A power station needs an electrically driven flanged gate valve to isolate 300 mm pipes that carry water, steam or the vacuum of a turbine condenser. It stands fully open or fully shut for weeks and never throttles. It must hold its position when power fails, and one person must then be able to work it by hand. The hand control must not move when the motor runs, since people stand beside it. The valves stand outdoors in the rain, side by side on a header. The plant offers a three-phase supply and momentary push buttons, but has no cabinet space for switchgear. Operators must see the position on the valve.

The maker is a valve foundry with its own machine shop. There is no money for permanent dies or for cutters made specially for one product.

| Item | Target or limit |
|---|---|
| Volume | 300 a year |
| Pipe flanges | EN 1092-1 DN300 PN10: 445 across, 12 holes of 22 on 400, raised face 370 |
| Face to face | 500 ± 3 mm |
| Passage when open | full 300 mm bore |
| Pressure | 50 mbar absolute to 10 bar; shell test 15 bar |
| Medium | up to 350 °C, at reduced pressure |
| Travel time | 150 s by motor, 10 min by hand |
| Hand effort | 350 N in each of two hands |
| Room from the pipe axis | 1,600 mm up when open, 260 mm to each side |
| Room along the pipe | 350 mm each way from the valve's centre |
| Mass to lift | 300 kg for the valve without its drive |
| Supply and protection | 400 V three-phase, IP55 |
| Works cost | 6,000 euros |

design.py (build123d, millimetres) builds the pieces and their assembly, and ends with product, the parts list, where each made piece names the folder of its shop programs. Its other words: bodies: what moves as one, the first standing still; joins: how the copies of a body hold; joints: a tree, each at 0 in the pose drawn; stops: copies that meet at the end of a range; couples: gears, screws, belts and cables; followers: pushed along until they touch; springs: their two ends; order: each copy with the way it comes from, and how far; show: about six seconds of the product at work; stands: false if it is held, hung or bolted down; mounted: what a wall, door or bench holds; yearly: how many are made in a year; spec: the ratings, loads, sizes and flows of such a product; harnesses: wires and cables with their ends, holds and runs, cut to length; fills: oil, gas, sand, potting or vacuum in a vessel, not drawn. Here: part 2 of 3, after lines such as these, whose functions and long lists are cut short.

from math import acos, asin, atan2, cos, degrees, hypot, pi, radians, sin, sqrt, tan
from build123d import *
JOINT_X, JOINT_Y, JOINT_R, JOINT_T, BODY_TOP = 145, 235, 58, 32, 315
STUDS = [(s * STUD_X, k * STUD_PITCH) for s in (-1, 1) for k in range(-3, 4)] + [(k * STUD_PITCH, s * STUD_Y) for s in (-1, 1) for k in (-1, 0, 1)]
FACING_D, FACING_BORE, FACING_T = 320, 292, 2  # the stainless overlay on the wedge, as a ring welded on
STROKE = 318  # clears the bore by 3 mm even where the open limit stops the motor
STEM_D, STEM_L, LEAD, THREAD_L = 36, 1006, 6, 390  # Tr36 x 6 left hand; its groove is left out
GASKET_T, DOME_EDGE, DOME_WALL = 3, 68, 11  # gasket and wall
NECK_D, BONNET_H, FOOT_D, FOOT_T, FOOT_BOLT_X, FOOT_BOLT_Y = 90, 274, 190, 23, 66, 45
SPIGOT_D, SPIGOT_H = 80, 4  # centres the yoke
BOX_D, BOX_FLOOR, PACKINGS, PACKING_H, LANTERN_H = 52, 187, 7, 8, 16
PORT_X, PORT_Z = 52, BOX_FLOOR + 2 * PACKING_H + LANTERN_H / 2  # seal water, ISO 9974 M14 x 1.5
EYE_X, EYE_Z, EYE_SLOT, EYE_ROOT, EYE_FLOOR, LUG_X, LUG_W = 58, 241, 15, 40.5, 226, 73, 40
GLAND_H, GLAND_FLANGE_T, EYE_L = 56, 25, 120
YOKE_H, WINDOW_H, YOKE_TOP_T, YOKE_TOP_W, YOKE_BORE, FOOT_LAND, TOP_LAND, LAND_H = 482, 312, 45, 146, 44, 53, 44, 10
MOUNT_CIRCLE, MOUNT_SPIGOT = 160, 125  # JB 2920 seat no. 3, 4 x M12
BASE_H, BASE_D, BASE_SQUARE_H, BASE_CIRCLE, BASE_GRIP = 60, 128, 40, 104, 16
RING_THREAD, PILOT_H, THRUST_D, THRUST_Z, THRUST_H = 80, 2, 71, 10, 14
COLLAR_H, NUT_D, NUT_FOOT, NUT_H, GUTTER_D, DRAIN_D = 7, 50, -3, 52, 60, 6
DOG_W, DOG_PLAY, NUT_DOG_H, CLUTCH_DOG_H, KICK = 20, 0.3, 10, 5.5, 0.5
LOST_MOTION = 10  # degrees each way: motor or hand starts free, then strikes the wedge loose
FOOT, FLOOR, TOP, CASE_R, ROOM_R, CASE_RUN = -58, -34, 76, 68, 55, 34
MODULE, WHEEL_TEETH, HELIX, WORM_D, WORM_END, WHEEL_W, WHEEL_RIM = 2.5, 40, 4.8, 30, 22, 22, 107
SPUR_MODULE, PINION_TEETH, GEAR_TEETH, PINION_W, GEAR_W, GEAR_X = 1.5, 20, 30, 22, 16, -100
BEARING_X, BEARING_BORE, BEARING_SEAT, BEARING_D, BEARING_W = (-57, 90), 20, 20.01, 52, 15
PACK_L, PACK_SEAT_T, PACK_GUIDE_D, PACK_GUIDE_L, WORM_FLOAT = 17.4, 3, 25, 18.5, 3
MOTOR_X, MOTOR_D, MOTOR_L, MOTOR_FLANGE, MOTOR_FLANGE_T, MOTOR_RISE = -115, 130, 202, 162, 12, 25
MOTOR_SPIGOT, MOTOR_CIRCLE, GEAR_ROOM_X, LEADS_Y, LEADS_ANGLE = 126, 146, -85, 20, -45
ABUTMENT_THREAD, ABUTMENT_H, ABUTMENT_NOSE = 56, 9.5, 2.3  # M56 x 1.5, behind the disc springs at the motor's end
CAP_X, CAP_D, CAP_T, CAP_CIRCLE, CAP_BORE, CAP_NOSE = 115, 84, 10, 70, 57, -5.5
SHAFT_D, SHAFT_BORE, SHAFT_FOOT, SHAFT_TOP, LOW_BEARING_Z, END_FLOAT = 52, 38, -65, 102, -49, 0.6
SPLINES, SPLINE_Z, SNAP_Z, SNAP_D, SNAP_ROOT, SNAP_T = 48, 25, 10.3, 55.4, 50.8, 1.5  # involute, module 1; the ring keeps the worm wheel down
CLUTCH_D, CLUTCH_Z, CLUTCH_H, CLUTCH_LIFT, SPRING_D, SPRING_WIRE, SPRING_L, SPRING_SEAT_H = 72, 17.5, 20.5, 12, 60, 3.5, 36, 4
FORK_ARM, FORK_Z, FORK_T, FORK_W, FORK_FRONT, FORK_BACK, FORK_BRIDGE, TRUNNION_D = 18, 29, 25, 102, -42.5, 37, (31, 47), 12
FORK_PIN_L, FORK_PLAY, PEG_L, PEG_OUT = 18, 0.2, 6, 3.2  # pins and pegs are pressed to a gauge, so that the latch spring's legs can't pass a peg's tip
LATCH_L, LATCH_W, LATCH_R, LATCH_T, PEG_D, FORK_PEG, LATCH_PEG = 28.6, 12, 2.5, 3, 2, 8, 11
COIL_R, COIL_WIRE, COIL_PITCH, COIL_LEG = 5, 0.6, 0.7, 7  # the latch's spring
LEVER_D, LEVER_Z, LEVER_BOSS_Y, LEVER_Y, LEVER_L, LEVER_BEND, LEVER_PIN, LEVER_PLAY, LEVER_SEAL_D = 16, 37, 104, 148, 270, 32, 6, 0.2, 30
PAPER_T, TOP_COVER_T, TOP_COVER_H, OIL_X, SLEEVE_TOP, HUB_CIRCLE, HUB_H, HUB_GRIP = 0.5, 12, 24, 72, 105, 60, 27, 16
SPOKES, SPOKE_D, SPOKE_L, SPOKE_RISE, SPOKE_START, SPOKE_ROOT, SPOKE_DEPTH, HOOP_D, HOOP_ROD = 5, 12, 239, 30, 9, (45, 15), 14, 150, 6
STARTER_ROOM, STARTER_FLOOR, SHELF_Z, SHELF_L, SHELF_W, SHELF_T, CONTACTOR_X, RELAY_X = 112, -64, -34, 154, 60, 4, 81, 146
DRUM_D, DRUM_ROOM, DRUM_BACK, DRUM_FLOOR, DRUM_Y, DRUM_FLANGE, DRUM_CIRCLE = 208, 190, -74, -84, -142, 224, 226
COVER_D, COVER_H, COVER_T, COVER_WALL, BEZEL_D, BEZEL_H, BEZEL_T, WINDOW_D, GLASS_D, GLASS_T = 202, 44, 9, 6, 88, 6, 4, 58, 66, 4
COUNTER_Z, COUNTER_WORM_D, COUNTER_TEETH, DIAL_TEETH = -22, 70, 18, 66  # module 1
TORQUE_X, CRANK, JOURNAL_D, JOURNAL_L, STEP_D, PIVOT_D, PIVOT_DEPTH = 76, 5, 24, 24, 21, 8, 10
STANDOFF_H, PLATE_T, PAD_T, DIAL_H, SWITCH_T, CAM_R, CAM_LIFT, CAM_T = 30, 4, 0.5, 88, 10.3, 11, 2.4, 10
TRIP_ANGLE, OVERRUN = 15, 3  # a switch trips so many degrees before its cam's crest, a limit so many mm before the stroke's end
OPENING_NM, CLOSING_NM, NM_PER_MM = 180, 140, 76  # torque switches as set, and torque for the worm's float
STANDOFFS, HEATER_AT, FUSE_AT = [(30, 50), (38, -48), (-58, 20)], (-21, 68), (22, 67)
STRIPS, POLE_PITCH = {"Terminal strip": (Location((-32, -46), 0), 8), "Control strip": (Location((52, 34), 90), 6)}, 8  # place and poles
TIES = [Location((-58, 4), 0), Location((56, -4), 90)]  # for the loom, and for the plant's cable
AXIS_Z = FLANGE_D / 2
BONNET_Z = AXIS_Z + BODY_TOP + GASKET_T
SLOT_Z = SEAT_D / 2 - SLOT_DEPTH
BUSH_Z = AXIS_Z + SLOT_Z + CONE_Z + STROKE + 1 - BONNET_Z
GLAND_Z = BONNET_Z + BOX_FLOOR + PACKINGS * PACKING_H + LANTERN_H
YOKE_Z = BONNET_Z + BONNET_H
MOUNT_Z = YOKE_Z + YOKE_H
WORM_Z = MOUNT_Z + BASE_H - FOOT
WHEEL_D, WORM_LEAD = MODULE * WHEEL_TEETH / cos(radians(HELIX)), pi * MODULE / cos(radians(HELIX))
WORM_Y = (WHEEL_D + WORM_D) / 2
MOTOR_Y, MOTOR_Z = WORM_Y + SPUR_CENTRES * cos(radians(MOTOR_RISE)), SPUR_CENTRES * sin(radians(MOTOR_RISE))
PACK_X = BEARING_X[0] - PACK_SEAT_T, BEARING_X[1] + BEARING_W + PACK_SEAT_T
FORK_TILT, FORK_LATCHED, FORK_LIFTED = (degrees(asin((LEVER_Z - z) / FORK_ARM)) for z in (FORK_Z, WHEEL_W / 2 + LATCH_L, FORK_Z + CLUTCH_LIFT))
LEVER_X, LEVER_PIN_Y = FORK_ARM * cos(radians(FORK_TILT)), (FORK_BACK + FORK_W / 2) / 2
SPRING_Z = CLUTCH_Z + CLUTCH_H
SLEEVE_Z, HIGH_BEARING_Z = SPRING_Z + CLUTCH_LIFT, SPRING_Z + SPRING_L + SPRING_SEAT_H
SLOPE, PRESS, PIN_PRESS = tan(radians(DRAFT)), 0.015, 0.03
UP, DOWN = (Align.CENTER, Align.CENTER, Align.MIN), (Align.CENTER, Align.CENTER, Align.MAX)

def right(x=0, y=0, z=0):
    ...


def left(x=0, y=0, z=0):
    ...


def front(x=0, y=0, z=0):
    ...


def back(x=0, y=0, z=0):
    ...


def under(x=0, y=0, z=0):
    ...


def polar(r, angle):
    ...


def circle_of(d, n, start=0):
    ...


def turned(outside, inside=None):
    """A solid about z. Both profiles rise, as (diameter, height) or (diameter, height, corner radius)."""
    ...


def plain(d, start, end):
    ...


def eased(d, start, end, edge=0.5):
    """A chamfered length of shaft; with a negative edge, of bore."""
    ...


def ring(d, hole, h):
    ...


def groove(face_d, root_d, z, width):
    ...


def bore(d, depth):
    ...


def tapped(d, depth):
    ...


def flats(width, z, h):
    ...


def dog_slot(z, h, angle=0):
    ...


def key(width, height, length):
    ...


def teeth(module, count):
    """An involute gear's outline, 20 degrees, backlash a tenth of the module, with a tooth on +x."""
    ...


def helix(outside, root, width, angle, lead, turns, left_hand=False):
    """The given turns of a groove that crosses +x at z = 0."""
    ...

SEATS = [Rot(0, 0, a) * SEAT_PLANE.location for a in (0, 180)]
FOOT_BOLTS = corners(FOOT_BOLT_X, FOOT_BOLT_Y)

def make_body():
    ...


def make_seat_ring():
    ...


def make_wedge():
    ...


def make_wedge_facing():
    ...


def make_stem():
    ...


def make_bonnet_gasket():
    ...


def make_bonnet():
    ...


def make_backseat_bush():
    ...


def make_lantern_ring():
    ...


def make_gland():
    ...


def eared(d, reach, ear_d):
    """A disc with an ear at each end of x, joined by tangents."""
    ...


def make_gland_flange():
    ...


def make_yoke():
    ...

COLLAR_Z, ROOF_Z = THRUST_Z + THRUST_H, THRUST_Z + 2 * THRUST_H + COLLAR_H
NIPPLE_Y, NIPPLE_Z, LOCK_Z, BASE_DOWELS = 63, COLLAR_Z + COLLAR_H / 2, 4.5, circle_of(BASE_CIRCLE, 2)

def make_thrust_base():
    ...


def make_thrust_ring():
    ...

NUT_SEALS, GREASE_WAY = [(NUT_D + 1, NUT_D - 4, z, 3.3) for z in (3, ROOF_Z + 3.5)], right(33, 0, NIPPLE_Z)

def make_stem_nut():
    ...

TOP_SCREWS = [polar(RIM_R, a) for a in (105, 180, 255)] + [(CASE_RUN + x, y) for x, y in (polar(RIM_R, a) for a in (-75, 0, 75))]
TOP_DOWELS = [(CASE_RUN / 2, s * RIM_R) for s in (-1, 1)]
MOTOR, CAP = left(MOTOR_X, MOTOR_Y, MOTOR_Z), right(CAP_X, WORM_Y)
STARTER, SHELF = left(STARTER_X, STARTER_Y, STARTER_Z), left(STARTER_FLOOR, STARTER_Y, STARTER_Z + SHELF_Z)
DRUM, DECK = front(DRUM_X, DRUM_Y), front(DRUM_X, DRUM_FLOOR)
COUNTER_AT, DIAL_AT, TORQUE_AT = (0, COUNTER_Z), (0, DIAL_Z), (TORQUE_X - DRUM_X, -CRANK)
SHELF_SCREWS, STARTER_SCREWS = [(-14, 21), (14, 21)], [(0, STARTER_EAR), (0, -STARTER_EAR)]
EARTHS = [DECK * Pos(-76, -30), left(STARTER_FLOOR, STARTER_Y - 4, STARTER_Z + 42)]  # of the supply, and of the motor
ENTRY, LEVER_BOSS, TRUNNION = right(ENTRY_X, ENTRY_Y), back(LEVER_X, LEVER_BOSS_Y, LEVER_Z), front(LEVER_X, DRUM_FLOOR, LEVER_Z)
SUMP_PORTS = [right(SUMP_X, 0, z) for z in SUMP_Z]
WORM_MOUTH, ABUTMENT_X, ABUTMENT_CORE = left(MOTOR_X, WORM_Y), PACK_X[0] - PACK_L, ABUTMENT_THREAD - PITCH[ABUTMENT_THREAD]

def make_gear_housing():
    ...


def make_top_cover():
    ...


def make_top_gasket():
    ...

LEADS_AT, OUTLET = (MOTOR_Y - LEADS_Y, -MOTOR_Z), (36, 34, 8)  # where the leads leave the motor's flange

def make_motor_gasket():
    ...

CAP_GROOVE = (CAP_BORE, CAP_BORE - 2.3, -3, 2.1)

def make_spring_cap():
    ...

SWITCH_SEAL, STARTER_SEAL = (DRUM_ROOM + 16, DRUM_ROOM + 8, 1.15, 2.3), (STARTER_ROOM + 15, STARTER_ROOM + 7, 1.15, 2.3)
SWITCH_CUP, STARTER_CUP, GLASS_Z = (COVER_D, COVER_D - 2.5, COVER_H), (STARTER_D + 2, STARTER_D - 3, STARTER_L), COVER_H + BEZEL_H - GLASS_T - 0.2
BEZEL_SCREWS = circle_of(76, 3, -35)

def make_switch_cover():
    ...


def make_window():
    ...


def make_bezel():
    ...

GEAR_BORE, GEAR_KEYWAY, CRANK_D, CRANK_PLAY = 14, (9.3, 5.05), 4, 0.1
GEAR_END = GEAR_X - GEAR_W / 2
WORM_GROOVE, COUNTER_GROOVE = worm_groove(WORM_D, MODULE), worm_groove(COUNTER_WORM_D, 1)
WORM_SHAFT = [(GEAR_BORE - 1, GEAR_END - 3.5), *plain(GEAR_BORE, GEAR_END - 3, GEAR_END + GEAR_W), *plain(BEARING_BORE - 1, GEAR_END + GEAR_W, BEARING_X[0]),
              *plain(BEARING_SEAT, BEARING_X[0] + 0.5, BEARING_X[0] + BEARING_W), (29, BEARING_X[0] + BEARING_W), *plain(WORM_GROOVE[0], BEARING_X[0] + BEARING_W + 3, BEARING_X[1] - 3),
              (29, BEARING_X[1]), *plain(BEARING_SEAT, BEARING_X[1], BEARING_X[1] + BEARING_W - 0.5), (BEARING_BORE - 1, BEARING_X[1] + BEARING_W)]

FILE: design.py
WORM_NECKS, WORM_TURNS = [(WORM_GROOVE[0], WORM_GROOVE[1] - 0.75, WORM_END + 7, 14), (WORM_GROOVE[0], 26, TORQUE_X, CRANK_D + CRANK_PLAY)], range(-7, 3)


def make_worm_shaft():
    with BuildPart() as shaft:
        add(turned(WORM_SHAFT))
        add([groove(*neck) for neck in WORM_NECKS] + [groove(GEAR_BORE, 13.4, GEAR_END - 0.55, 1.1)], mode=Mode.SUBTRACT)
        add(right(GEAR_BORE / 2 - 3, 0, GEAR_X) * key(5, 5, 12), mode=Mode.SUBTRACT)
        for turn in helix(*WORM_GROOVE, WORM_LEAD, WORM_TURNS):
            add(Pos(0, 0, WORM_LEAD / 2) * turn, mode=Mode.SUBTRACT)
    return shaft.part


PACK_GUIDE = ([(BEARING_D - 1.2, 0), *plain(BEARING_D - 0.2, 0.5, PACK_SEAT_T), *plain(PACK_GUIDE_D, PACK_SEAT_T, PACK_SEAT_T + PACK_GUIDE_L)],
              [(44, 0), (42, 0.5), *plain(BEARING_BORE + 0.5, 0.5, PACK_SEAT_T + PACK_GUIDE_L)])


def make_spring_guide():
    """Bears on the bearing's outer ring, carries the discs clear of the shaft, and ends the worm's float."""
    return turned(*PACK_GUIDE)


ABUTMENT_STOP, ABUTMENT_HOLES = PACK_GUIDE_L + WORM_FLOAT - PACK_L, circle_of(40, 2)
ABUTMENT = ([(ABUTMENT_THREAD - 2, 0), *eased(ABUTMENT_THREAD, ABUTMENT_NOSE, ABUTMENT_H, 1)],
            plain(PACK_GUIDE_D + 1, 0, ABUTMENT_STOP) + plain(BEARING_BORE, ABUTMENT_STOP, ABUTMENT_H))


def make_spring_abutment():
    """Closes the worm's bore once the bearing is pressed on from the motor's side; a pin spanner tightens it on its shoulder, with threadlocker."""
    with BuildPart() as abutment:
        add(turned(*ABUTMENT))
        with Locations((0, 0, ABUTMENT_H)), Locations(ABUTMENT_HOLES):
            bore(5, 5)
    return abutment.part


def spur(count, width):
    with BuildPart() as gear:
        with BuildSketch():
            add(teeth(SPUR_MODULE, count))
            Circle(GEAR_BORE / 2, mode=Mode.SUBTRACT)
            Rectangle(*GEAR_KEYWAY, align=(Align.MIN, Align.CENTER), mode=Mode.SUBTRACT)  # DIN 6885
        extrude(amount=width / 2, both=True)
    return gear.part


def make_spur_gear():
    return spur(GEAR_TEETH, GEAR_W)


def make_motor_pinion():
    return spur(PINION_TEETH, PINION_W)


WHEEL_BORE = [(SHAFT_D + 1, -WHEEL_W / 2), *plain(SHAFT_D, 0.5 - WHEEL_W / 2, SNAP_Z - 0.2), *plain(SNAP_D + 2.6, SNAP_Z - 0.2, CLUTCH_Z)]
WHEEL_BLANK, THROAT_R = plain(WHEEL_RIM, -WHEEL_W / 2, WHEEL_W / 2) + plain(CLUTCH_D, WHEEL_W / 2, CLUTCH_Z), WORM_D / 2 - MODULE


def tooth_gap(z):
    """The gap that the worm's thread generates in the wheel at height z, with 0.2 of backlash."""
    rise, slope, tip = WORM_LEAD / 2 / pi, tan(radians(20)), sqrt((WORM_D / 2 + 1.25 * MODULE) ** 2 - z ** 2)

    def touched(u, side):
        r = hypot(u, z)
        along = side * (WORM_LEAD / 4 + 0.1 - (r - WORM_D / 2) * slope) - rise * atan2(z, u)
        contact = side and (WORM_D / 2 - u) / (rise * z / r ** 2 - side * slope * u / r)
        return Vector(contact, WORM_Y - u).rotate(Axis.Z, degrees(2 * (contact - along) / WHEEL_D))

    with BuildSketch(Plane.XY.offset(z)) as gap:
        with BuildLine():
            a, b = (Spline([touched(tip + (THROAT_R - 1.2 - tip) * k / 4, side) for k in range(5)]) for side in (-1, 1))
            ThreePointArc(a @ 0, touched(tip, 0), b @ 0)
            Line(a @ 1, b @ 1)
        make_face()
    return gap.sketch


def make_worm_wheel():
    gap = loft([tooth_gap(k * (WHEEL_W + 1) / 6) for k in range(-3, 4)])
    with BuildPart() as wheel:
        add(turned(WHEEL_BLANK, WHEEL_BORE))
        Torus(WORM_Y, THROAT_R, mode=Mode.SUBTRACT)
        with PolarLocations(0, WHEEL_TEETH, 180 / WHEEL_TEETH):
            add(gap, mode=Mode.SUBTRACT)
        for angle in -LOST_MOTION, LOST_MOTION:  # each flank meets its dog flat, and runs on as a step that kicks the latch over
            dog_slot(WHEEL_W / 2 - KICK, 10, angle)
    return wheel.part


COLLAR_TOP, JOURNAL_TOP = -WHEEL_W / 2, SNAP_Z + SNAP_T + 2.2
OUTPUT_SHAFT = ([(47, SHAFT_FOOT), *plain(49, SHAFT_FOOT + 1, SHAFT_FOOT + NUT_DOG_H), *plain(50 + PRESS, SHAFT_FOOT + NUT_DOG_H + 1.5, LOW_BEARING_Z + 16), *plain(58, LOW_BEARING_Z + 16, LOW_BEARING_Z + 18),
                 *plain(COUNTER_GROOVE[0], LOW_BEARING_Z + 18, COLLAR_TOP - 2), *plain(64, COLLAR_TOP - 2, COLLAR_TOP), *plain(SHAFT_D - 0.08, COLLAR_TOP, JOURNAL_TOP - 0.5),
                 *plain(SPLINES + 2, JOURNAL_TOP, SPRING_Z + SPRING_L), *plain(45 + PRESS, SPRING_Z + SPRING_L, SHAFT_TOP - 2), (43.5, SHAFT_TOP)], plain(SHAFT_BORE, SHAFT_FOOT, SHAFT_TOP))
SHAFT_GROOVES = [(SHAFT_D, SNAP_ROOT, SNAP_Z + SNAP_T / 2, SNAP_T + 0.1), (SHAFT_D, SPLINES - 3, (JOURNAL_TOP + SPLINE_Z) / 2, SPLINE_Z - JOURNAL_TOP)]


def make_output_shaft():
    with BuildPart() as shaft:
        add(turned(*OUTPUT_SHAFT))
        add([groove(*cut) for cut in SHAFT_GROOVES], mode=Mode.SUBTRACT)
        dog_slot(SHAFT_FOOT, NUT_DOG_H)
        for turn in helix(*COUNTER_GROOVE, pi, range(-4, 4)):
            add(Pos(0, 0, COUNTER_Z) * turn, mode=Mode.SUBTRACT)
        with BuildSketch(Plane.XY.offset(SPLINE_Z)):
            Circle(SHAFT_D / 2)
            add(teeth(1, SPLINES), mode=Mode.SUBTRACT)
        extrude(amount=SPRING_Z + SPRING_L - SPLINE_Z, mode=Mode.SUBTRACT)
    return shaft.part


CLUTCH = (eased(CLUTCH_D, -CLUTCH_DOG_H, CLUTCH_H + CLUTCH_DOG_H),
          plain(SHAFT_D + 1, -CLUTCH_DOG_H, 0) + eased(SPLINES - 2.2, 0, CLUTCH_H, -0.5) + plain(SPRING_D + 2, CLUTCH_H, CLUTCH_H + CLUTCH_DOG_H))
CLUTCH_GROOVE = (CLUTCH_D, FORK_W - 2 * (FORK_PIN_L + FORK_PLAY), FORK_Z - CLUTCH_Z - 0.2, 8.4)
SPLINE_BORE = [polar(SPLINES / 2 + rise, 360 * (k + part) / SPLINES) for k in range(SPLINES) for rise, part in ((-1, -0.37), (1.2, -0.12), (1.2, 0.12), (-1, 0.37))]


def make_clutch():
    with BuildPart() as clutch:
        add(turned(*CLUTCH))
        add(groove(*CLUTCH_GROOVE), mode=Mode.SUBTRACT)
        for z in -CLUTCH_DOG_H, CLUTCH_H:
            flats(DOG_W, z, CLUTCH_DOG_H)
        with BuildSketch():
            Polygon(*SPLINE_BORE, align=None)
        extrude(amount=CLUTCH_H, mode=Mode.SUBTRACT)
    return clutch.part


def make_clutch_spring():
    return ring(SPRING_D, SPRING_D - 2 * SPRING_WIRE, SPRING_L)


SPRING_SEAT = (plain(SPRING_D + 0.5, 0, SPRING_SEAT_H - 1) + plain(48.5, SPRING_SEAT_H - 1, SPRING_SEAT_H), plain(45.1, 0, SPRING_SEAT_H))


def make_spring_seat():
    return turned(*SPRING_SEAT)


HAND_SLEEVE = ([(CLUTCH_D - 1, SLEEVE_Z), *plain(CLUTCH_D, SLEEVE_Z + 0.5, TOP - 4), *plain(CLUTCH_D + 7, TOP - 4, TOP + PAPER_T - END_FLOAT),
                *plain(CLUTCH_D - 0.08, TOP + PAPER_T - END_FLOAT, SLEEVE_TOP - 0.5), (CLUTCH_D - 1, SLEEVE_TOP)],
               [*plain(SPRING_D + 2, SLEEVE_Z, HIGH_BEARING_Z), *plain(58, HIGH_BEARING_Z, HIGH_BEARING_Z + 7), *plain(54, HIGH_BEARING_Z + 7, HIGH_BEARING_Z + 8),
                *plain(45.2, HIGH_BEARING_Z + 8, SLEEVE_TOP)])
SLEEVE_SEAL, SHAFT_SEAL = (CLUTCH_D, CLUTCH_D - 4, TOP + 8, 3.3), (45, 49, SHAFT_TOP - 8, 3.3)


def make_hand_sleeve():
    with BuildPart() as sleeve:
        add(turned(*HAND_SLEEVE))
        add([groove(*SLEEVE_SEAL), groove(*SHAFT_SEAL)], mode=Mode.SUBTRACT)
        for angle in -LOST_MOTION, LOST_MOTION:
            dog_slot(SLEEVE_Z, CLUTCH_DOG_H + 0.5, angle)
        with Locations((0, 0, SLEEVE_TOP)), Locations(HUB_SCREWS):
            tapped(6, 11)
    return sleeve.part


HUB_SCREWS = circle_of(HUB_CIRCLE, SPOKES, SPOKE_START + 180 / SPOKES)
SPOKE_SEATS = [Rot(0, 0, SPOKE_START + 360 * k / SPOKES) * Location((SPOKE_ROOT[0], 0, SPOKE_ROOT[1]), (0, 90 - SPOKE_RISE, 0)) for k in range(SPOKES)]
HUB_CONE = [(2 * (SPOKE_ROOT[0] + (SPOKE_ROOT[1] - z) * tan(radians(SPOKE_RISE))), z) for z in (3, HUB_H)]
HUB = ([(HUB_CONE[0][0], -2), *HUB_CONE], plain(CLUTCH_D + 0.2, -2, 0) + plain(SHAFT_BORE + 2, 0, HUB_H))
HOOP_Z = SPOKE_ROOT[1] + (HOOP_D / 2 - SPOKE_ROOT[0]) * tan(radians(SPOKE_RISE)) + (SPOKE_D + HOOP_ROD) / 2 / cos(radians(SPOKE_RISE))


def make_handwheel_hub():
    with BuildPart() as hub:
        add(turned(*HUB))
        with Locations(SPOKE_SEATS):
            bore(SPOKE_D + 0.1, SPOKE_DEPTH)
        with Locations((0, 0, HUB_H)), Locations(HUB_SCREWS):
            bore(11, HUB_H - HUB_GRIP)
            bore(6.6, HUB_H)
    return hub.part


def make_spoke():
    return turned(eased(SPOKE_D, 0, SPOKE_L, 1.5))


def make_spoke_hoop():
    with BuildPart() as hoop:
        Torus(HOOP_D / 2, HOOP_ROD / 2)
    return hoop.part


def fork_outline():
    """Two short arms on trunnions, and a bridge behind the clutch."""
    tip, side, (inner, outer) = -FORK_ARM - 8, FORK_W / 2, FORK_BRIDGE
    with BuildSketch() as outline:
        Polygon((outer, side), (tip, side), (tip, FORK_BACK), (inner, FORK_BACK), (inner, FORK_FRONT), (tip, FORK_FRONT), (tip, -side), (outer, -side), align=None)
        for rank, radius in (2, 28), (1, 16), (0, 2):
            fillet(outline.vertices().filter_by(lambda v: abs(v.X - (tip, inner, outer)[rank]) < 0.01), radius)
    return outline.sketch


FORK_HOLES = [(back(0, FORK_W / 2), LEVER_D + LEVER_PLAY / 2), (front(0, -FORK_W / 2), TRUNNION_D + LEVER_PLAY), (back(-FORK_ARM, FORK_W / 2), 8 - PIN_PRESS),
              (front(-FORK_ARM, -FORK_W / 2), 8 - PIN_PRESS), (front(-FORK_ARM, -FORK_W / 2) * Pos(polar(FORK_PEG, -90 - FORK_LATCHED)), PEG_D)]


def make_fork():
    with BuildPart() as fork:
        extrude(fork_outline(), FORK_T / 2, both=True)
        for place, d in FORK_HOLES:
            with Locations(place):
                bore(d, 16)
        with Locations((0, LEVER_PIN_Y)):
            Cylinder(LEVER_PIN / 2, FORK_T, mode=Mode.SUBTRACT)
    return fork.part


LATCH_HEEL = LATCH_W / 2 - LATCH_R, LATCH_L - LATCH_R
LATCH_TILT = degrees(atan2(*LATCH_HEEL) + acos((FORK_Z - WHEEL_W / 2 - LATCH_R) / hypot(*LATCH_HEEL)))
LATCH_SWING = LATCH_TILT + FORK_TILT - FORK_LATCHED
COIL_TURN, COIL_BEND = 3 * 360 + LATCH_SWING, (PEG_D + COIL_WIRE) / 2


def latch_outline():
    with BuildSketch() as outline:
        Circle(7.5)
        Rectangle(LATCH_W, LATCH_L, align=(Align.CENTER, Align.MAX))
        fillet(outline.vertices().filter_by(lambda v: -10 < v.Y < -1), 4)
        fillet(outline.vertices().group_by(Axis.Y)[0], LATCH_R)
        Circle(4.1, mode=Mode.SUBTRACT)
    return outline.sketch


def make_latch():
    """Springs upright under the lifted fork and props it. The worm wheel's step kicks it over, and then passes under its round heel."""
    with BuildPart() as latch:
        extrude(latch_outline(), LATCH_T)
        with Locations((0, -LATCH_PEG, LATCH_T)):
            bore(PEG_D, LATCH_T)
    return latch.part


def make_latch_spring():
    """Its crossed legs close on the pegs of latch and fork, and so right the latch from either side."""
    height, knee = COIL_PITCH * COIL_TURN / 360, COIL_R + COIL_BEND
    with BuildPart() as spring:
        add(turned(*[plain(2 * COIL_R + s * (COIL_WIRE + 0.04), -COIL_PITCH / 2, height + COIL_PITCH / 2) for s in (1, -1)]))
        for side, end in (-1, Location()), (1, Location((0, 0, height), COIL_TURN)):
            with BuildLine() as leg:
                Line((knee + COIL_LEG, side * COIL_BEND), (knee, side * COIL_BEND))
                TangentArc((knee, side * COIL_BEND), (COIL_R, 0), tangent=(-1, 0))
            with BuildSketch(Plane(end * right(knee + COIL_LEG, side * COIL_BEND))):
                Circle(COIL_WIRE / 2)
            sweep(path=end * leg.wire())
    return spring.part


def make_lever():
    with BuildPart() as lever:
        with BuildLine() as path:
            FilletPolyline((0, FORK_BACK), (0, LEVER_Y), (LEVER_L, LEVER_Y), radius=LEVER_BEND)
        with BuildSketch(Plane(back(0, FORK_BACK))):
            Circle(LEVER_D / 2)
        sweep(path=path.line)
        with Locations(Location((0, LEVER_PIN_Y, 0), (0, -FORK_TILT, 0))):
            Cylinder(LEVER_PIN / 2, FORK_T, mode=Mode.SUBTRACT)
    return lever.part


# ---------------------------------------------------------------- actuator: switch gear, from the drum's floor

PLATE_Z = STANDOFF_H + PLATE_T
JOURNAL_SEAL = (JOURNAL_D, JOURNAL_D - 4, -8, 3.3)
COUNTER_PINIONS, DIAL_GEAR_Z = [(DRUM_FLOOR - 5, DRUM_FLOOR + 5), (17, 28)], (8, 18, 27)
JOURNAL = eased(JOURNAL_D - 0.06, -JOURNAL_L, 0, 0.3)
COUNTER_SHAFT = [*plain(14, COUNTER_PINIONS[0][0], -JOURNAL_L), *JOURNAL, *plain(14, 0, STANDOFF_H - 0.3), *plain(PIVOT_D - 0.05, STANDOFF_H - 0.3, PLATE_Z)]
CRANK_Z = DRUM_FLOOR - WORM_Y + WORM_GROOVE[0] / 2 + 0.5
TORQUE_SHAFT = [*plain(STEP_D - 0.1, CRANK_Z, -JOURNAL_L), *JOURNAL, *plain(11, 0, STANDOFF_H - 0.3), *plain(PIVOT_D - 0.05, STANDOFF_H - 0.3, PLATE_Z + 2 * SWITCH_T + 2)]
DIAL_SHAFT = eased(PIVOT_D - 0.05, -PIVOT_DEPTH, DIAL_H, 0.3)
DIAL_HUB = (plain(20, DIAL_GEAR_Z[0], STANDOFF_H - 0.3), plain(PIVOT_D, DIAL_GEAR_Z[0], STANDOFF_H - 0.3))
DIAL_SWEEP = STROKE / LEAD * 360 / DIAL_TEETH
TICKS = [(90 + DIAL_SWEEP * k / 10, 9 if k % 5 == 0 else 5) for k in range(11)]  # angle and length, from shut to open
DIAL_D, DIAL_T = WINDOW_D - 2, 1.5


def make_counter_shaft():
    with BuildPart() as shaft:
        add(turned(COUNTER_SHAFT))
        for start, end in COUNTER_PINIONS:
            extrude(Pos(0, 0, start) * teeth(1, COUNTER_TEETH), end - start)
        add(groove(*JOURNAL_SEAL), mode=Mode.SUBTRACT)
    return shaft.part


def make_torque_shaft():
    with BuildPart() as shaft:
        add(turned(TORQUE_SHAFT))
        add(groove(*JOURNAL_SEAL), mode=Mode.SUBTRACT)
        with Locations(under(0, CRANK, CRANK_Z)):
            bore(CRANK_D - PRESS, 10)
    return shaft.part


def make_dial_shaft():
    with BuildPart() as shaft:
        add(turned(DIAL_SHAFT))
        with Locations((0, 0, DIAL_H)):
            tapped(4, 8)
    return shaft.part


def make_dial_gear():
    with BuildPart() as gear:
        extrude(Pos(0, 0, DIAL_GEAR_Z[1]) * teeth(1, DIAL_TEETH), DIAL_GEAR_Z[2] - DIAL_GEAR_Z[1])
        add(turned(DIAL_HUB[0]))
        add(turned(DIAL_HUB[1]), mode=Mode.SUBTRACT)
        with Locations(right(10, 0, DIAL_GEAR_Z[0] + 5)):
            bore(4, 10)
    return gear.part


def make_dial():
    with BuildPart() as dial:
        add(ring(DIAL_D, 4.5, DIAL_T))
        for angle, length in TICKS:
            with Locations(Rot(0, 0, angle) * Pos(DIAL_D / 2 - 2 - length / 2, 0, DIAL_T)):
                Box(length, 0.4, 0.3, align=DOWN, mode=Mode.SUBTRACT)
    return dial.part


def cam_outline():
    with BuildSketch() as outline:
        add(eared(2 * CAM_R, CAM_R + CAM_LIFT - 5, 10))
        split(bisect_by=Plane.YZ)
        Circle(CAM_R)
    return outline.sketch


def make_cam():
    with BuildPart() as cam:
        extrude(cam_outline(), CAM_T / 2, both=True)
        Cylinder(PIVOT_D / 2, CAM_T, mode=Mode.SUBTRACT)
        with Locations(left(-CAM_R)):
            bore(4, CAM_R)
    return cam.part


SWITCH_HOLES, SWITCH_HINGE, ROLLER_AT, ROLLER_R = [(-11.1, 5.15), (11.1, -5.15)], (-11.5, 8.2), (12.9, 14.8), 2.4  # size V3
STACKS = [Pos(at) * Rot(0, 0, turn) * Pos(-ROLLER_AT[0], -ROLLER_AT[1] - ROLLER_R - CAM_R - 0.1) for at, turn in ((DIAL_AT, -90), (TORQUE_AT, 0))]
SWITCH_SCREWS = [tuple((stack * Pos(hole)).position)[:2] for stack in STACKS for hole in SWITCH_HOLES]
STRIP_SCREWS = [tuple((place * Pos(s * POLE_PITCH * (count / 2 - 1), 0)).position)[:2] for place, count in STRIPS.values() for s in (-1, 1)]
HEATER_SCREWS, HOLDER_SCREWS = ([(x - 16, y), (x + 16, y)] for x, y in (HEATER_AT, FUSE_AT))
PLATE_TAPS = {3: SWITCH_SCREWS + HEATER_SCREWS + HOLDER_SCREWS, 2.5: STRIP_SCREWS}


def plate_blank():
    with BuildSketch() as blank:
        with Locations((0, 9)):
            Rectangle(134, 136)
        for end, radius in (0, 18), (-1, 36):
            fillet(blank.vertices().group_by(Axis.Y)[end], radius)
        with Locations(STANDOFFS):
            Circle(5.5 / 2, mode=Mode.SUBTRACT)
        with Locations(TIES), GridLocations(1, 9, 1, 2):
            SlotOverall(8, 4, mode=Mode.SUBTRACT)  # bridges for cable ties
    return blank.sketch


def make_switch_plate():
    with BuildPart() as plate:
        extrude(plate_blank(), PLATE_T)
        for d, places in (PIVOT_D, [COUNTER_AT, DIAL_AT, TORQUE_AT]), *PLATE_TAPS.items():
            with Locations((0, 0, PLATE_T)), Locations(places):
                bore(d, PLATE_T)
    return plate.part


def make_switch_pad():
    """Insulates the lower switch's tabs from the plate."""
    with BuildPart() as pad:
        with BuildSketch() as outline:
            Polygon((-15, 9), (-15, -26), (-3, -26), (-3, -8), (35, -8), (35, 9), align=None)
            fillet(outline.vertices(), 2)
            with Locations(SWITCH_HOLES):
                Circle(1.6, mode=Mode.SUBTRACT)
        extrude(amount=PAD_T)
    return pad.part


CONTACTOR_SCREWS, RELAY_SCREWS, SHELF_FOOT = [(-20, -50), (20, 50)], [(-24, 0), (24, 0)], 29
CONTACTOR, PHASE_RELAY = (Pos(0, SHELF_T, x) * back() for x in (CONTACTOR_X, RELAY_X))


def make_starter_bracket():
    with BuildPart() as bracket:
        with BuildSketch(Plane.YZ) as section:
            Polygon((0, 0), (SHELF_FOOT, 0), (SHELF_FOOT, SHELF_T), (SHELF_T, SHELF_T), (SHELF_T, SHELF_L), (0, SHELF_L), align=None)
            fillet(section.vertices().sort_by_distance((SHELF_T, SHELF_T))[0], SHELF_T)
            fillet(section.vertices().sort_by_distance((0, 0))[0], 2 * SHELF_T)
        extrude(amount=SHELF_W / 2, both=True)
        with Locations((0, 0, SHELF_T)), Locations(SHELF_SCREWS):
            bore(4.5, SHELF_T)
        with Locations(CONTACTOR), Locations(CONTACTOR_SCREWS):
            bore(4, SHELF_T)
        with Locations(PHASE_RELAY), Locations(RELAY_SCREWS):
            bore(3, SHELF_T)
    return bracket.part


# ---------------------------------------------------------------- bought parts

def hexagon(across, h):
    with BuildPart() as prism:
        with BuildSketch():
            RegularPolygon(across / 2, 6, major_radius=False)
        extrude(amount=h)
        add(turned([(0.96 * across, 0), *plain(1.2 * across, 0.07 * across, h - 0.07 * across), (0.96 * across, h)]), mode=Mode.INTERSECT)
    return prism.part


def nut(d):
    across, h = {12: (18, 10.8), 16: (24, 14.8)}[d]
    return hexagon(across, h) - turned(plain(d, 0, h))


def rod(d, length):
    return turned(eased(d, -length, 0, min(0.6, d / 8)))


def set_screw(d, length):
    return rod(d, length) - Pos(0, 0, -d / 2) * hexagon(d / 2, d)


def shank(d, length):
    return [(0.8 * d, -length), *plain(d, 0.1 * d - length, 0)]


def hex_bolt(length):
    return hexagon(18, 7.5) + turned(shank(12, length))


def cap_screw(d, length):
    head, across = {6: (10, 5), 8: (13, 6)}[d]
    return turned([*shank(d, length), *plain(head, 0, 0.9 * d), (0.9 * head, d)]) - Pos(0, 0, d / 2) * hexagon(across, d)


def pan_screw(d, length):
    head, h = {2.5: (5, 2.1), 3: (5.6, 2.4), 4: (8, 3.1), 5: (9.5, 3.7)}[d]
    return turned([*shank(d, length), (head, 0), (head, h, h / 2)]) - [Location((0, 0, h), a) * Box(d, d / 5, h) for a in (0, 90)]


def o_ring(hole, cord):
    return Torus((hole + cord) / 2, cord / 2)


def bearing(hole, split_d, d, width):
    """The inner ring, and the outer ring in one with the row of balls"""
    race = [*plain(split_d, 0, 0.25 * width), (split_d - 0.25 * width, 0.5 * width), *plain(split_d, 0.75 * width, width)]
    return turned(race, eased(hole, 0, width, -0.5)), turned(eased(d, 0, width), [(across + 0.06, z) for across, z in race])


def lip_seal(shaft, d, width):
    return turned(eased(d + 0.2, 0, width), [(shaft + 3, 0), (shaft + 3, 2), (shaft, 0.7 * width), (shaft + 3, width)])


def circlip():
    return ring(17.6, 13.4, 1) - Pos(0, -8) * Box(2, 6, 3)


def make_snap_ring():
    return ring(SNAP_D, SNAP_ROOT, SNAP_T) - Pos(0, SNAP_D / 2) * Box(4, 8, 4)


def make_eye_bolt():
    return turned([(12, 0), (12, EYE_L - 1), (10, EYE_L)]) + front() * Cylinder(12.5, 14) - front() * Cylinder(6.05, 14)


def make_plug():
    return turned(shank(14, 12) + plain(19, 0, 3)) + Pos(0, 0, 3) * hexagon(13, 6)


def make_spring_pack():
    """Six disc springs, stacked alternately, as fitted."""
    step = PACK_L / 6
    with BuildPart() as pack:
        with BuildSketch(Plane.XZ):
            with Locations([(0, step * k) for k in (1, 3, 5)]):
                Polygon((12.7, -2), (24.6, -step), (25, -step), (25, 2 - step), (13.1, 0), (25, step - 2), (25, step), (24.6, step), (12.7, 2), align=None)
        revolve(axis=Axis.Z)
    return pack.part


def make_motor():
    with BuildPart() as motor:
        add(turned([*plain(MOTOR_SPIGOT - 0.05, -3, 0), *plain(MOTOR_FLANGE - 2, 0, MOTOR_FLANGE_T), (MOTOR_D, MOTOR_FLANGE_T), (MOTOR_D, MOTOR_L, 4)],
                   [*plain(MOTOR_SPIGOT - 2.4, -3, 0), *plain(18.1, 0, 40), *plain(0, 40, MOTOR_L)]))
        with BuildSketch(), Locations(LEADS_AT):
            RectangleRounded(*OUTLET)
        extrude(amount=MOTOR_FLANGE_T)
        with Locations((0, 0, MOTOR_FLANGE_T)), Locations(circle_of(MOTOR_CIRCLE, 4, 45)):
            bore(9, MOTOR_FLANGE_T)
    return motor.part


def make_motor_shaft():
    end = PINION_W / 2
    shaft = turned(plain(18, MOTOR_X - GEAR_X - 40, -end) + plain(GEAR_BORE, -end, end + 3))
    return shaft - groove(GEAR_BORE, 13.4, end + 0.55, 1.1) - right(GEAR_BORE / 2 - 3) * key(5, 5, 12)


def make_rating_plate():
    return ring(MOTOR_D + 1.2, MOTOR_D, 70) & Pos(MOTOR_D / 2, 0, 35) * Box(30, 46, 70)


def make_knob():
    return split(Pos(0, 0, 21) * Sphere(25), Plane.XY) - turned(plain(LEVER_D, 0, 24))


def make_cable_entry():
    """Conduit gland, delivered with its blanking disc."""
    body = turned([*shank(40, 10), *plain(50, 0, 12), (62, 12, 2), (62, 34, 9)], [*plain(30, -10, 26), *plain(0, 26, 31), *plain(28, 31, 34)])
    return body + hexagon(52, 8)


def make_standoff():
    return hexagon(8, STANDOFF_H) + turned(shank(5, 8)) - turned(plain(5, STANDOFF_H - 10, STANDOFF_H))


COMMON, BREAKS, MAKES = (-9, -16), (21.9, 4.5), (21.9, -1.5)  # tips of a switch's tabs


def make_switch():
    with BuildPart() as case:
        with BuildSketch():
            RectangleRounded(27.8, 15.9, 1)
            with Locations(SWITCH_HINGE):
                Rectangle(3, 2.4)
            with Locations(SWITCH_HOLES):
                Circle(1.55, mode=Mode.SUBTRACT)
        extrude(amount=SWITCH_T / 2, both=True)
        with Locations(SWITCH_HINGE):
            Cylinder(0.75, SWITCH_T - 2, mode=Mode.SUBTRACT)
            Box(3.2, 2.4, 5, mode=Mode.SUBTRACT)
        with Locations(Location(COMMON, -90), Pos(BREAKS), Pos(MAKES)):
            Box(9, 0.5, 4.8, align=(Align.MAX, Align.CENTER, Align.CENTER))
    return case.part


def make_switch_lever():
    with BuildPart() as lever:
        Cylinder(0.7, SWITCH_T - 2.2)
        with Locations(Rot(0, 0, 6.9) * Pos(12.5, 0.65)):
            Box(25.6, 0.5, 4.4)
        with Locations(Vector(ROLLER_AT) - Vector(SWITCH_HINGE)):
            Cylinder(ROLLER_R, 3.2)
            Box(2, 3, 4.4, align=(Align.CENTER, Align.MAX, Align.CENTER))
    return lever.part


def terminal_strip(count):
    with BuildPart() as strip:
        Box(POLE_PITCH * count - 3, 5.1, 2.5, align=UP)
        with GridLocations(POLE_PITCH, 1, count, 1):
            Box(7, 16.5, 6.4, align=UP)
            with Locations(front(z=3.4)):
                Cylinder(1.4, 17, mode=Mode.SUBTRACT)
        with Locations((0, 0, 6.4)), GridLocations(POLE_PITCH, 8.4, count, 2):
            add(ring(6.1, 4.5, 6.6))
        with GridLocations(POLE_PITCH, 1, count - 1, 1):
            Cylinder(1.35, 30, mode=Mode.SUBTRACT)
    return strip.part


def make_heater():
    with BuildPart() as heater:
        Box(40, 16, 2, align=UP)
        Box(24, 16, 12, align=UP)
        with GridLocations(32, 1, 2, 1):
            Cylinder(1.7, 4, mode=Mode.SUBTRACT)
    return heater.part


def make_fuse_holder():
    with BuildPart() as holder:
        Box(40, 12, 2, align=UP)
        Box(25, 12, 14, align=UP)
        Box(23, 8, 20, align=UP)  # carrier
        with GridLocations(32, 1, 2, 1):
            Cylinder(1.7, 4, mode=Mode.SUBTRACT)
    return holder.part


def make_contactor():
    with BuildPart() as pair:
        Box(50, 110, 3, align=UP)
        with GridLocations(1, 45, 1, 2):
            Box(58, 44, 26, align=UP)
            Box(46, 44, 42, align=UP)
            Box(30, 44, 57, align=UP)
        with Locations(CONTACTOR_SCREWS):
            Cylinder(2.25, 6, mode=Mode.SUBTRACT)
    return pair.part


def make_phase_relay():
    with BuildPart() as relay:
        Box(56, 18, 2, align=UP)
        Box(40, 18, 56, align=UP)
        with Locations(RELAY_SCREWS):
            Cylinder(1.7, 4, mode=Mode.SUBTRACT)
    return relay.part


# ---------------------------------------------------------------- assembly

PIPE, BONNET, MOUNT, DRIVE = (Pos(0, 0, z) for z in (AXIS_Z, BONNET_Z, MOUNT_Z, WORM_Z))
WORM, ROTOR = DRIVE * right(0, WORM_Y), DRIVE * right(GEAR_X, MOTOR_Y, MOTOR_Z) * Rot(0, 0, 180 + 180 / PINION_TEETH + MOTOR_RISE * (1 + GEAR_TEETH / PINION_TEETH))
LID, WHEEL_HUB, PIVOT = DRIVE * Pos(0, 0, TOP + PAPER_T), DRIVE * Pos(0, 0, SLEEVE_TOP), DRIVE * Pos(LEVER_X, 0, LEVER_Z)
WORKS, PLATE, RELAY = DRIVE * DECK, DRIVE * DECK * Pos(0, 0, PLATE_Z), DRIVE * SHELF * CONTACTOR
PORTS = [BONNET * left(-PORT_X, 0, PORT_Z), LID * Pos(OIL_X, 0, TOP_COVER_T), *[DRIVE * port for port in SUMP_PORTS]]
STATOR, LATCH = DRIVE * MOTOR * Pos(0, 0, PAPER_T), DRIVE * front(0, -CLUTCH_D / 2 - FORK_PLAY, FORK_Z)
FORK, COIL = PIVOT * Rot(0, -FORK_TILT, 0), LATCH * Location((0, 0, LATCH_T + FORK_PLAY + COIL_WIRE / 2), -90 - LATCH_TILT)
PEGS = [LATCH * Rot(0, 0, -LATCH_TILT) * Pos(0, -LATCH_PEG, LATCH_T + PEG_OUT - PEG_L), FORK * FORK_HOLES[-1][0] * Pos(0, 0, -FORK_W / 2 - FORK_FRONT - PEG_OUT)]
BEZEL, MONITOR = DRIVE * DRUM * Pos(*DIAL_AT, COVER_H + BEZEL_H), DRIVE * SHELF * PHASE_RELAY
# Switches and cams in turn: open limit, shut limit, opening torque, closing torque
SWITCHES = [PLATE * stack * Pos(0, 0, PAD_T + SWITCH_T * level) for stack in STACKS for level in (0.5, 1.5)]
LIMIT_SET, OPENING_SET, CLOSING_SET = TRIP_ANGLE - DIAL_SWEEP * OVERRUN / STROKE, *(TRIP_ANGLE + degrees(asin((nm / NM_PER_MM - CRANK_PLAY) / CRANK)) for nm in (OPENING_NM, CLOSING_NM))
CAMS = [PLATE * Location((*at, PAD_T + SWITCH_T * level), angle) for at, level, angle in (
    (DIAL_AT, 0.5, 180 + DIAL_SWEEP + LIMIT_SET), (DIAL_AT, 1.5, 180 - LIMIT_SET), (TORQUE_AT, 0.5, 270 + OPENING_SET), (TORQUE_AT, 1.5, 270 - CLOSING_SET))]
PRESSED = [0, 4.15, 0, 0.2]

if __name__ == "__main__":
    seat, big_nut, small_nut, stud, screw, dowel = make_seat_ring(), nut(16), nut(12), rod(16, 105), cap_screw(6, 20), turned(eased(6, 0, 20))
    cam, switch, switch_lever, pack = make_cam(), make_switch(), make_switch_lever(), make_spring_pack()
    worm_bearing, low_bearing, high_bearing = bearing(BEARING_BORE, 30.2, BEARING_D, BEARING_W), bearing(50, 59.6, 80, 16), bearing(45, 49.2, 58, 7)
    strips = [place * terminal_strip(count) for place, count in STRIPS.values()]
    races = [MOUNT * Pos(0, 0, THRUST_Z), MOUNT * under(z=ROOF_Z)]
    assembly = Compound(children=[
        PIPE * make_body(),  # Body-1
        *[PIPE * place * seat for place in SEATS],  # Seat ring
        PIPE * make_wedge(),  # Wedge-1
        *[PIPE * place * Pos(0, 0, -FACING_T) * make_wedge_facing() for place in SEATS],  # Wedge facing
        PIPE * Location((0, 0, SLOT_Z), 90) * make_stem(),  # Stem-1
        PIPE * Pos(0, 0, BODY_TOP) * make_bonnet_gasket(),  # Bonnet gasket-1
        BONNET * make_bonnet(),  # Bonnet-1
        BONNET * Pos(0, 0, BUSH_Z) * make_backseat_bush(),  # Backseat bush-1
        *[BONNET * Pos(x, y, JOINT_T + 19) * stud for x, y in STUDS],  # Bonnet stud
        *[BONNET * place * big_nut for x, y in STUDS for place in (Pos(x, y, JOINT_T), under(x, y, -GASKET_T - JOINT_T))],  # Bonnet nut
        *[BONNET * Pos(0, 0, BOX_FLOOR + k * PACKING_H + LANTERN_H * (k > 1)) * ring(BOX_D, STEM_D, PACKING_H) for k in range(PACKINGS)],  # Packing ring
        BONNET * Pos(0, 0, PORT_Z - LANTERN_H / 2) * make_lantern_ring(),  # Lantern ring-1
        Pos(0, 0, GLAND_Z) * make_gland(),  # Gland-1
        Pos(0, 0, GLAND_Z + GLAND_H) * make_gland_flange(),  # Gland flange-1

        *[BONNET * Pos(s * EYE_X, 0, EYE_Z) * make_eye_bolt() for s in (-1, 1)],  # Eye bolt
        *[BONNET * front(s * EYE_X, LUG_W / 2, EYE_Z) * turned(eased(12, 0, LUG_W, 1)) for s in (-1, 1)],  # Eye pin
        *[Pos(s * EYE_X, 0, GLAND_Z + GLAND_H + GLAND_FLANGE_T) * small_nut for s in (-1, 1)],  # Gland nut
        *[port * ring(18, 14.2, 1.5) for port in PORTS],  # Sealing ring
        *[port * Pos(0, 0, 1.5) * make_plug() for port in PORTS],  # Plug
        Pos(0, 0, YOKE_Z) * make_yoke(),  # Yoke-1
        *[Pos(x, y, YOKE_Z + FOOT_T) * hex_bolt(60) for x, y in FOOT_BOLTS],  # Yoke bolt
        *[under(x, y, YOKE_Z - FOOT_T) * small_nut for x, y in FOOT_BOLTS],  # Yoke nut
        *[MOUNT * under(x, y, -YOKE_TOP_T) * hex_bolt(65) for x, y in circle_of(MOUNT_CIRCLE, 4, 45)],  # Mount bolt
        MOUNT * make_thrust_base(),  # Thrust base-1
        MOUNT * Pos(0, 0, -SPIGOT_H) * make_thrust_ring(),  # Thrust ring-1
        MOUNT * back(0, RING_THREAD / 2 + 20, LOCK_Z) * set_screw(6, 20),  # Ring lock screw-1
        MOUNT * Rot(0, 0, degrees(DOG_PLAY / sqrt(NUT_D ** 2 - DOG_W ** 2))) * make_stem_nut(),  # Stem nut-1
        *[MOUNT * Pos(0, 0, seal[2]) * o_ring(45.5, 2.5) for seal in NUT_SEALS],  # Nut O-ring
        *[race * turned(eased(70, 0, 4.8), plain(52, 0, 4.8)) for race in races],  # Thrust bearing housing washer
        *[race * turned(plain(68, 4.8, 9.2) + plain(69.8, 9.2, THRUST_H), plain(52, 4.8, 9.2) + eased(50, 9.2, THRUST_H, -0.5)) for race in races],  # Thrust bearing shaft washer
        MOUNT * back(0, NIPPLE_Y, NIPPLE_Z) * (hexagon(7, 3) + turned([*shank(6, 5.5), (4.9, 5.8), *plain(6.5, 6.8, 7.9), (3.2, 10.5)])),  # Grease nipple-1
        *[MOUNT * under(x, y, BASE_H - BASE_GRIP) * cap_screw(8, 30) for x, y in circle_of(BASE_CIRCLE, 4, 45)],  # Base screw
        DRIVE * make_gear_housing(),  # Gear housing-1
        *[DRIVE * Pos(x, y, FOOT - 10) * dowel for x, y in BASE_DOWELS],  # Base dowel
        DRIVE * Pos(0, 0, FOOT + 0.5) * lip_seal(50, 72, 8),  # Output seal-1
        DRIVE * Pos(0, 0, LOW_BEARING_Z) * low_bearing[0],  # Lower bearing inner ring-1
        DRIVE * Pos(0, 0, LOW_BEARING_Z) * low_bearing[1],  # Lower bearing outer ring-1
        DRIVE * make_output_shaft(),  # Output shaft-1
        DRIVE * make_worm_wheel(),  # Worm wheel-1
        DRIVE * Pos(0, 0, SNAP_Z) * make_snap_ring(),  # Snap ring-1
        DRIVE * Pos(0, 0, CLUTCH_Z) * make_clutch(),  # Clutch-1
        DRIVE * Pos(0, 0, SPRING_Z) * make_clutch_spring(),  # Clutch spring-1
        DRIVE * Pos(0, 0, SPRING_Z + SPRING_L) * make_spring_seat(),  # Spring seat-1
        DRIVE * Pos(0, 0, HIGH_BEARING_Z) * high_bearing[0],  # Upper bearing inner ring-1
        DRIVE * Pos(0, 0, HIGH_BEARING_Z) * high_bearing[1],  # Upper bearing outer ring-1
        DRIVE * make_hand_sleeve(),  # Hand sleeve-1
        DRIVE * Pos(0, 0, SHAFT_SEAL[2]) * o_ring(44.5, 2.5),  # Shaft O-ring-1
        DRIVE * Pos(0, 0, SLEEVE_SEAL[2]) * o_ring(67.5, 2.5),  # Sleeve O-ring-1
        DRIVE * Pos(0, 0, TOP) * make_top_gasket(),  # Top gasket-1
        LID * make_top_cover(),  # Top cover-1
        *[DRIVE * Pos(x, y, TOP - 8) * dowel for x, y in TOP_DOWELS],  # Cover dowel
        *[LID * Pos(x, y, TOP_COVER_T) * cap_screw(6, 22) for x, y in TOP_SCREWS],  # Top screw
        WHEEL_HUB * make_handwheel_hub(),  # Handwheel hub-1
        *[WHEEL_HUB * place * Pos(0, 0, -SPOKE_DEPTH) * make_spoke() for place in SPOKE_SEATS],  # Spoke
        WHEEL_HUB * Location((0, 0, HOOP_Z), SPOKE_START) * make_spoke_hoop(),  # Spoke hoop-1
        *[WHEEL_HUB * Pos(x, y, HUB_GRIP) * cap_screw(6, 25) for x, y in HUB_SCREWS],  # Hub screw
        FORK * make_fork(),  # Fork-1
        PIVOT * front(0, FORK_FRONT) * turned(eased(TRUNNION_D, 0, 50, 1)),  # Trunnion-1
        *[DRIVE * Rot(0, 0, a) * front(0, FORK_W / 2, FORK_Z) * turned(eased(8, 0, FORK_PIN_L)) for a in (0, 180)],  # Fork pin
        LATCH * Rot(0, 0, -LATCH_TILT) * make_latch(),  # Latch-1
        COIL * make_latch_spring(),  # Latch spring-1
        *[place * ring(PEG_D, 1.2, PEG_L) for place in PEGS],  # Spring peg
        PIVOT * make_lever(),  # Lever-1
        FORK * Pos(0, LEVER_PIN_Y, -12) * ring(LEVER_PIN, 3.2, 24),  # Lever pin-1
        DRIVE * LEVER_BOSS * under() * lip_seal(LEVER_D, LEVER_SEAL_D, 7),  # Lever seal-1
        PIVOT * right(LEVER_L - 20, LEVER_Y) * make_knob(),  # Knob-1
        WORM * make_worm_shaft(),  # Worm shaft-1
        *[WORM * Pos(0, 0, x) * worm_bearing[0] for x in BEARING_X],  # Worm bearing inner ring
        *[WORM * Pos(0, 0, x) * worm_bearing[1] for x in BEARING_X],  # Worm bearing outer ring
        *[WORM * place * make_spring_guide() for place in (under(z=BEARING_X[0]), Pos(0, 0, BEARING_X[1] + BEARING_W))],  # Spring guide
        *[WORM * Pos(0, 0, x) * pack for x in (PACK_X[0] - PACK_L, PACK_X[1])],  # Disc spring pack
        WORM * under(z=ABUTMENT_X) * make_spring_abutment(),  # Spring abutment-1
        DRIVE * CAP * make_spring_cap(),  # Spring cap-1
        DRIVE * CAP * Pos(0, 0, CAP_GROOVE[2]) * o_ring(54.5, 1.5),  # Cap O-ring-1
        *[DRIVE * CAP * Pos(x, y, CAP_T) * screw for x, y in circle_of(CAP_CIRCLE, 4, 45)],  # Cap screw
        WORM * Pos(0, 0, GEAR_X) * make_spur_gear(),  # Spur gear-1
        ROTOR * make_motor_pinion(),  # Motor pinion-1
        *[place * right(GEAR_BORE / 2 - 3) * key(5, 5, 12) for place in (WORM * Pos(0, 0, GEAR_X), ROTOR)],  # Gear key
        *[place * circlip() for place in (WORM * Pos(0, 0, GEAR_END - 1), ROTOR * Pos(0, 0, PINION_W / 2))],  # Circlip
        DRIVE * MOTOR * make_motor_gasket(),  # Motor gasket-1
        STATOR * make_motor(),  # Motor-1
        ROTOR * make_motor_shaft(),  # Motor shaft-1
        STATOR * Location((0, 0, 45), -8) * make_rating_plate(),  # Rating plate-1
        *[STATOR * Pos(x, y, MOTOR_FLANGE_T) * cap_screw(8, 25) for x, y in circle_of(MOTOR_CIRCLE, 4, 45)],  # Motor screw
        WORKS * Pos(COUNTER_AT) * make_counter_shaft(),  # Counter shaft-1
        WORKS * Pos(TORQUE_AT) * make_torque_shaft(),  # Torque shaft-1
        WORKS * Pos(TORQUE_AT) * Pos(0, CRANK, CRANK_Z - 4) * turned(eased(CRANK_D, 0, 12, 0.4)),  # Crank pin-1
        *[WORKS * Pos(*at, JOURNAL_SEAL[2]) * o_ring(19.5, 2.5) for at in (COUNTER_AT, TORQUE_AT)],  # Journal O-ring
        WORKS * Pos(DIAL_AT) * make_dial_shaft(),  # Dial shaft-1
        WORKS * Location(DIAL_AT, 90) * make_dial_gear(),  # Dial gear-1
        WORKS * Pos(*DIAL_AT, DIAL_H) * make_dial(),  # Dial-1
        WORKS * Pos(*DIAL_AT, DIAL_H + DIAL_T) * pan_screw(4, 8),  # Dial screw-1
        *[WORKS * Pos(at) * make_standoff() for at in STANDOFFS],  # Standoff
        WORKS * Pos(0, 0, STANDOFF_H) * make_switch_plate(),  # Switch plate-1
        *[PLATE * Pos(at) * pan_screw(5, 12) for at in STANDOFFS],  # Plate screw
        *[place * cam for place in CAMS],  # Cam
        *[place * left(0.025 - PIVOT_D / 2 - 6) * set_screw(4, 6) for place in (*CAMS, WORKS * Location((*DIAL_AT, DIAL_GEAR_Z[0] + 5), -90))],  # Set screw
        *[PLATE * stack * make_switch_pad() for stack in STACKS],  # Switch pad
        *[place * switch for place in SWITCHES],  # Switch
        *[place * Location(SWITCH_HINGE, -angle) * switch_lever for place, angle in zip(SWITCHES, PRESSED)],  # Switch lever
        *[PLATE * Pos(*at, PAD_T + 2 * SWITCH_T) * pan_screw(3, 25) for at in SWITCH_SCREWS],  # Switch screw
        PLATE * strips[0],  # Terminal strip-1
        PLATE * strips[1],  # Control strip-1
        *[PLATE * Pos(*at, 6.4) * pan_screw(2.5, 10) for at in STRIP_SCREWS],  # Strip screw
        PLATE * Pos(HEATER_AT) * make_heater(),  # Heater-1
        *[PLATE * Pos(*at, 2) * pan_screw(3, 6) for at in HEATER_SCREWS],  # Heater screw
        PLATE * Pos(FUSE_AT) * make_fuse_holder(),  # Fuse holder-1
        *[PLATE * Pos(*at, 2) * pan_screw(3, 6) for at in HOLDER_SCREWS],  # Holder screw
        *[DRIVE * place * Pos(0, 0, 0.8) * ring(8, 4.3, 0.5) for place in EARTHS],  # Earth lock washer
        *[DRIVE * place * Pos(0, 0, 1.3) * pan_screw(4, 8) for place in EARTHS],  # Earth screw
        DRIVE * DRUM * make_switch_cover(),  # Switch cover-1
        DRIVE * DRUM * Pos(0, 0, SWITCH_SEAL[2]) * o_ring(199, 3),  # Switch cover O-ring-1
        DRIVE * DRUM * Pos(*DIAL_AT, GLASS_Z) * make_window(),  # Window-1
        BEZEL * make_bezel(),  # Bezel-1
        *[BEZEL * Pos(*at, BEZEL_T) * pan_screw(3, 10) for at in BEZEL_SCREWS],  # Bezel screw
